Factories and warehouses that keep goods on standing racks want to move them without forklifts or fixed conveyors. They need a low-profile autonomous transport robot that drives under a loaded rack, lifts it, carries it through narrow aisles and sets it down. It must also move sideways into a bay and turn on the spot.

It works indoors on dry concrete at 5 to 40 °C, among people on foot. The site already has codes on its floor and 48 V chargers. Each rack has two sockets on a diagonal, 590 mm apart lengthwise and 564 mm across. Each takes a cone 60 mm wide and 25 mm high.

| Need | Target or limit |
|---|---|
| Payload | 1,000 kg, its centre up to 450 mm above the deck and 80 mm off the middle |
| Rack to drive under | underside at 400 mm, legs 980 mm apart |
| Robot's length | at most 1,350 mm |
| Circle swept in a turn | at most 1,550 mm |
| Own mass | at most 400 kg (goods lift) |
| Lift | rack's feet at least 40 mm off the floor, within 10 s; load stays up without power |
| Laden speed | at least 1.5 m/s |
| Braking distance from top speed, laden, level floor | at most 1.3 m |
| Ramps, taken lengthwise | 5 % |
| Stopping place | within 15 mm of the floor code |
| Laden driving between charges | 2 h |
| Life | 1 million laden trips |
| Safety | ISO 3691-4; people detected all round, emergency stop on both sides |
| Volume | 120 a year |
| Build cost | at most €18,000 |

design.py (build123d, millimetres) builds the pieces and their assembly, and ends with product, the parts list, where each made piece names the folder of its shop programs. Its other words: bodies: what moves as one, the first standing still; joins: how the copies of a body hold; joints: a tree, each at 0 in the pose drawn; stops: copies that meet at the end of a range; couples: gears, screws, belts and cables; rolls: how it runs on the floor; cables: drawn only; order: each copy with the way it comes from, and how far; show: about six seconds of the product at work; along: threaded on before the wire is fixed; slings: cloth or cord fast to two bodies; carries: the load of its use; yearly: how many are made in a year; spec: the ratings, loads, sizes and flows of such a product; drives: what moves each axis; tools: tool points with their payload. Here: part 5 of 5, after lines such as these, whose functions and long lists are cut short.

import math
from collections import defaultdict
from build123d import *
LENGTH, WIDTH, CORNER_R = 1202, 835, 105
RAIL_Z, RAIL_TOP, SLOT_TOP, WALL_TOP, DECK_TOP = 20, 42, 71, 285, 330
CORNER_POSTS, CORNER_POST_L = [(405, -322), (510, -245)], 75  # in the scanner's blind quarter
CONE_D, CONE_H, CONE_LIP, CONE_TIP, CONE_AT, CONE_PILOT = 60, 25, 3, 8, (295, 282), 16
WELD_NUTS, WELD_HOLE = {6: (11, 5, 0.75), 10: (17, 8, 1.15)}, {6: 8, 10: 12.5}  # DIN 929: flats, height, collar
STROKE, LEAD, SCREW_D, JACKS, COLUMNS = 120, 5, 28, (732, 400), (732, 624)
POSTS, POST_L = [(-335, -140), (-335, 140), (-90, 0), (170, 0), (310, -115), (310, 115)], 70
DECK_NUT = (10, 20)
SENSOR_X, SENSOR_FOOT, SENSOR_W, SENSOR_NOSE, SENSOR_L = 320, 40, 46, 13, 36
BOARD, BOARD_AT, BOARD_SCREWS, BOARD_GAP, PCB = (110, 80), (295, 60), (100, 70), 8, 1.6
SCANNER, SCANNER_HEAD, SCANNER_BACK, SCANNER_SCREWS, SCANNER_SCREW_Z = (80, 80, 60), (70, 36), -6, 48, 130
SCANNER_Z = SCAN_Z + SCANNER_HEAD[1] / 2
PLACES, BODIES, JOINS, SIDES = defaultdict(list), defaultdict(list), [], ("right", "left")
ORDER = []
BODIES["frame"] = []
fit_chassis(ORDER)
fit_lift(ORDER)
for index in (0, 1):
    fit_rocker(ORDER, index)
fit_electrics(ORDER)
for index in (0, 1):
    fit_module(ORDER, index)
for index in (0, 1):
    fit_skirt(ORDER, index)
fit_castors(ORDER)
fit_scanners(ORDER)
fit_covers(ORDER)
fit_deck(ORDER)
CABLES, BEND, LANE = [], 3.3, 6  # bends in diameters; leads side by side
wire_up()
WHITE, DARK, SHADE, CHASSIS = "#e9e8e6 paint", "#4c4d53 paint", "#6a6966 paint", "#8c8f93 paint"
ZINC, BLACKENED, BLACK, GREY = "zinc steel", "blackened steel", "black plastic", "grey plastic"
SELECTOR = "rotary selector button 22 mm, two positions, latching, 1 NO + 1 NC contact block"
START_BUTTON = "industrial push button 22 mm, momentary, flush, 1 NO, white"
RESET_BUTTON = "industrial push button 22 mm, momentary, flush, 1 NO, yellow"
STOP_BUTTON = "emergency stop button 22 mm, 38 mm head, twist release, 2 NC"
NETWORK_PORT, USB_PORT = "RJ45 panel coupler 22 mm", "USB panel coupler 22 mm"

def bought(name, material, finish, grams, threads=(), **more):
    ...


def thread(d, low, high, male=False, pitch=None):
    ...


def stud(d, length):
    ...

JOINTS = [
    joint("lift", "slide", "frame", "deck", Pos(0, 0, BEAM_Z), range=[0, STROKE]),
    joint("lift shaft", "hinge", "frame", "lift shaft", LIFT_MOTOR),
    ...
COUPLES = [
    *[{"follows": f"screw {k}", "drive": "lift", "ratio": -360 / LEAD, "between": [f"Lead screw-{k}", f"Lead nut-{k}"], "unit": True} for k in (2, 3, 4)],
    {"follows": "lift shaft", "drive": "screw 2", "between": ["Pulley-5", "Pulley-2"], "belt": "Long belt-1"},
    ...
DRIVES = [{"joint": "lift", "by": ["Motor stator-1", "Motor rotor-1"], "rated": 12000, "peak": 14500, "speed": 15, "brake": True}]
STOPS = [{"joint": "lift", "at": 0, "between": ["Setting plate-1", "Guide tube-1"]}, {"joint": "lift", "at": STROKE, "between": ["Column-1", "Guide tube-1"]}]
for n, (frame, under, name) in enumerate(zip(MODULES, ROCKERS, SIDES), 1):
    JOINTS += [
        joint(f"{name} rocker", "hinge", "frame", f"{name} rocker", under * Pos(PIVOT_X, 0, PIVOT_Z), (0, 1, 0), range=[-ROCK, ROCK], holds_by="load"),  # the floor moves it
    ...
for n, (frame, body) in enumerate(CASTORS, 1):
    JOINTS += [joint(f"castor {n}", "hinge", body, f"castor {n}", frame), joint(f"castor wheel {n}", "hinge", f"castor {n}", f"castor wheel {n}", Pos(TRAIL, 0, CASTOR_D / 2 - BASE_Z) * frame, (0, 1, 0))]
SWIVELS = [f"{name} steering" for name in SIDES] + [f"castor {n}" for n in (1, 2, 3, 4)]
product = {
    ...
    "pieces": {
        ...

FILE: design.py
        "Scanner": bought("safety laser scanner 270 degrees, protective field up to 5 m, 24 V 6 W, range data by Ethernet", "aluminium", "#47474a plastic", 750, [{"male": False, "d": 5, "pitch": 0.8, "from": [0, y, SCANNER_SCREW_Z - SCANNER_Z], "to": [10, y, SCANNER_SCREW_Z - SCANNER_Z]} for y in (-SCANNER_SCREWS / 2, SCANNER_SCREWS / 2)]),
        "Limit sensor": bought("inductive proximity sensor M12, 24 V, 4 mm on all metals", "brass", "nickel", 18, [thread(12, SENSOR_NOSE - SENSOR_L, SENSOR_NOSE, True, 1)]),
        "Sensor nut": bought("thin lock nut M12x1", "brass", "nickel", 4, [thread(12, 0, 4, False, 1)]),
        "Battery gauge": bought("battery display, CAN, 24 V 1 W", "PC", "#1a1a1a plastic", 90),
        "Charge socket": bought("two-pole charging connector 48 V 50 A with two pilot contacts, keyed, finger safe", "PC", "#48484a plastic", 70),
        "Aerial": bought("WiFi patch aerial 2.4 and 5 GHz, self-adhesive", "ABS", BLACK, 4),
        "Selector bezel": bought(SELECTOR, "PA6", "chrome", 12, [thread(22, -13, -1, True, 1.5)]),
        "Selector face": bought(SELECTOR, "PC", "#6f6f86 plastic", 4),
        "Selector nut": bought(SELECTOR, "PA6", GREY, 3, [thread(22, 0, 5, False, 1.5)]),
        "Selector block": bought(SELECTOR, "PA6", GREY, 28),
        "White button bezel": bought(START_BUTTON, "PA6", "chrome", 12, [thread(22, -13, -1, True, 1.5)]),
        "White button face": bought(START_BUTTON, "PC", "white plastic", 4),
        "White button nut": bought(START_BUTTON, "PA6", GREY, 3, [thread(22, 0, 5, False, 1.5)]),
        "White button block": bought(START_BUTTON, "PA6", GREY, 28),
        "Yellow button bezel": bought(RESET_BUTTON, "PA6", "chrome", 12, [thread(22, -13, -1, True, 1.5)]),
        "Yellow button face": bought(RESET_BUTTON, "PC", "#f0c010 plastic", 4),
        "Yellow button nut": bought(RESET_BUTTON, "PA6", GREY, 3, [thread(22, 0, 5, False, 1.5)]),
        "Yellow button block": bought(RESET_BUTTON, "PA6", GREY, 28),
        "Stop bezel": bought(STOP_BUTTON, "PA6", "#e0a010 plastic", 12, [thread(22, -13, -1, True, 1.5)]),
        "Stop face": bought(STOP_BUTTON, "PC", "#c8141e plastic", 9),
        "Stop nut": bought(STOP_BUTTON, "PA6", GREY, 3, [thread(22, 0, 5, False, 1.5)]),
        "Stop block": bought(STOP_BUTTON, "PA6", GREY, 28),
        "Network port": bought(NETWORK_PORT, "PA6", "white plastic", 22, [thread(22, -13, -1, True, 1.5)]),
        "Network port nut": bought(NETWORK_PORT, "PA6", GREY, 3, [thread(22, 0, 5, False, 1.5)]),
        "USB port": bought(USB_PORT, "PA6", "white plastic", 22, [thread(22, -13, -1, True, 1.5)]),
        "USB port nut": bought(USB_PORT, "PA6", GREY, 3, [thread(22, 0, 5, False, 1.5)]),
        "Weld nut M6": bought("weld nut DIN 929 M6", "mild steel S235", WHITE, 3, [thread(6, -WELD_NUTS[6][2], WELD_NUTS[6][1])]),
        "Weld nut M10": bought("weld nut DIN 929 M10", "mild steel S235", CHASSIS, 10, [thread(10, -WELD_NUTS[10][2], WELD_NUTS[10][1])]),
        "Cover screw M6x10": bought("ultra-low head socket screw M6 x 10, head 12 x 1.5", "steel", "#e4e4e2 paint", 3, stud(6, 10)),

        "Deck nut": bought("round coupling nut M6, 10 x 20, unplated", "mild steel S235", DARK, 8, [thread(6, 0, DECK_NUT[1])]),
        "Corner post": bought("hexagon standoff M6 x 75, stud 7 long", "steel", BLACKENED, 49, stud(6, 7) + [thread(6, CORNER_POST_L - 12, CORNER_POST_L)]),
        "Edge trim": bought("clip-on edge trim for plate of 4 to 5, cut to 130", "rubber EPDM", "black rubber", 8),
        "Ring terminal": bought("bare ring terminal 6 mm2, M5", "copper, tinned", "tin", 2.2),
        "Guard post": bought("hexagon standoff M6 x 70, stud 7 long", "steel", ZINC, 46, stud(6, 7) + [thread(6, POST_L - 12, POST_L)]),
        "Board post": bought("hexagon standoff M3 x 8, stud 6 long", "brass", "brass", 1.7, stud(3, 6) + [thread(3, BOARD_GAP - 6, BOARD_GAP)]),
        "Tray spacer": bought("aluminium spacer 6.6 x 14 x 12", "aluminium", "aluminium", 3),
        "Clamping washer": bought("hardened clamping washer DIN 6340 8.4 x 23 x 4", "steel", BLACKENED, 11),
        "Big washer": bought("hardened clamping washer DIN 6340 10.5 x 28 x 4", "steel", BLACKENED, 16),
        "End washer M5": bought("countersunk shaft end washer 22 x 3.5 for M5", "steel", BLACKENED, 9),
        "End washer M8": bought("countersunk shaft end washer 32 x 5 for M8", "steel", BLACKENED, 26),
        "Spring washer": bought("conical spring washer DIN 6796 5.3 x 11 x 1.2", "spring steel", ZINC, 0.7),
        "Grommet": bought("push-in rubber cable bush for a hole of 10, bore 5", "rubber", "black rubber", 1),
        "Cable bush": bought("slit rubber strain relief bush for a hole of 22, bore 16", "rubber", "black rubber", 3),
        "Cable clamp": bought("two-part cable clamp with rubber liner, 22 bore", "PP", BLACK, 15),
        "Keeper spacer": bought("steel spacer 6.6 x 10 x 12", "steel", ZINC, 4),
        "Dowel 8x16": {"bought": "ISO2338 8x16"},
        "Dowel 6x20": {"bought": "ISO2338 6x20"},
        "Nut M5": {"bought": "ISO4032 M5"},
        "Screw M6x25": {"bought": "ISO4762 M6x25"},
        "Screw M6x30": {"bought": "ISO4762 M6x30"},
        "Screw M6x16": {"bought": "ISO4762 M6x16"},
        "Sunk screw M8x20": {"bought": "ISO10642 M8x20"},
        "Screw M4x45": {"bought": "ISO4762 M4x45"},
        "Screw M3x8": {"bought": "ISO4762 M3x8"},
        "Screw M4x25": {"bought": "ISO4762 M4x25"},
        "Screw M5x12": {"bought": "ISO4762 M5x12"},
        "Screw M5x16": {"bought": "ISO4762 M5x16"},
        "Screw M10x80": {"bought": "ISO4762 M10x80"},
        "Screw M6x20": {"bought": "ISO4762 M6x20"},
        "Screw M5x10": {"bought": "ISO4762 M5x10"},
        "Screw M6x10": {"bought": "ISO4762 M6x10"},
        "Button screw M5x8": {"bought": "ISO7380 M5x8"},
        "Screw M3x6": {"bought": "ISO4762 M3x6"},
        "Button screw M4x6": {"bought": "ISO7380 M4x6"},
        "Button screw M4x12": {"bought": "ISO7380 M4x12"},
        "Screw M4x20": {"bought": "ISO4762 M4x20"},
        "Sunk screw M6x16": {"bought": "ISO10642 M6x16"},
        "Sunk screw M5x30": {"bought": "ISO10642 M5x30"},
        "Screw M4x16": {"bought": "ISO4762 M4x16"},
        "Screw M5x25": {"bought": "ISO4762 M5x25"},
        "Set screw M4x6": {"bought": "ISO4026 M4x6"},
        "Screw M8x25": {"bought": "ISO4762 M8x25"},
        "Sunk screw M6x30": {"bought": "ISO10642 M6x30"},
        "Sunk screw M5x16": {"bought": "ISO10642 M5x16"},
        "Screw M10x25": {"bought": "ISO4762 M10x25"},
        "Button screw M6x10": {"bought": "ISO7380 M6x10"},
        "Button screw M4x8": {"bought": "ISO7380 M4x8"},
        "Screw M10x20": {"bought": "ISO4762 M10x20"},
        "Screw M3x10": {"bought": "ISO4762 M3x10"},
        "Screw M5x40": {"bought": "ISO4762 M5x40"},
        "Screw M8x16": {"bought": "ISO4762 M8x16"},
        "Deck screw M6x16": {"bought": "ISO10642 M6x16", "finish": "#55565a paint"},
    },
    "bodies": dict(BODIES),
    "joins": JOINS,
    "joints": JOINTS,
    "couples": COUPLES,
    "drives": DRIVES,
    "stops": STOPS,
    "slings": [["Bellows-1", "frame", "deck"]],  # it opens in pleats and never comes taut
    "rolls": {"along": [1, 0, 0], "wheels": [[f"{name} wheel", f"Tyre-{n}"] for n, name in enumerate(SIDES, 1)] + [[f"castor wheel {n}", f"Castor wheels-{n}"] for n in (1, 2, 3, 4)]},
    "tools": [{"on": "Deck-1", "at": [0, 0, DECK_TOP], "payload_kg": 1000}],
    "carries": [{"on": ["Deck-1"], "newtons": 9810}],
    "cables": CABLES,
    "order": ORDER,
    "show": [
        {"light": True, "seconds": 0.3},
        {"move": {"roll": -400}, "seconds": 1},
        {"move": {"lift": STROKE}, "seconds": 1.4},
        {"move": dict.fromkeys(SWIVELS, 90), "seconds": 0.8},
        {"move": dict.fromkeys(SWIVELS, 0), "seconds": 0.8},
        {"move": {"roll": -800}, "seconds": 1},
        {"move": {"lift": 0}, "seconds": 1.2},
    ],
    "spec": {"size": [LENGTH, None, DECK_TOP + CONE_H], "grams": 300000, "volts": 48},
}
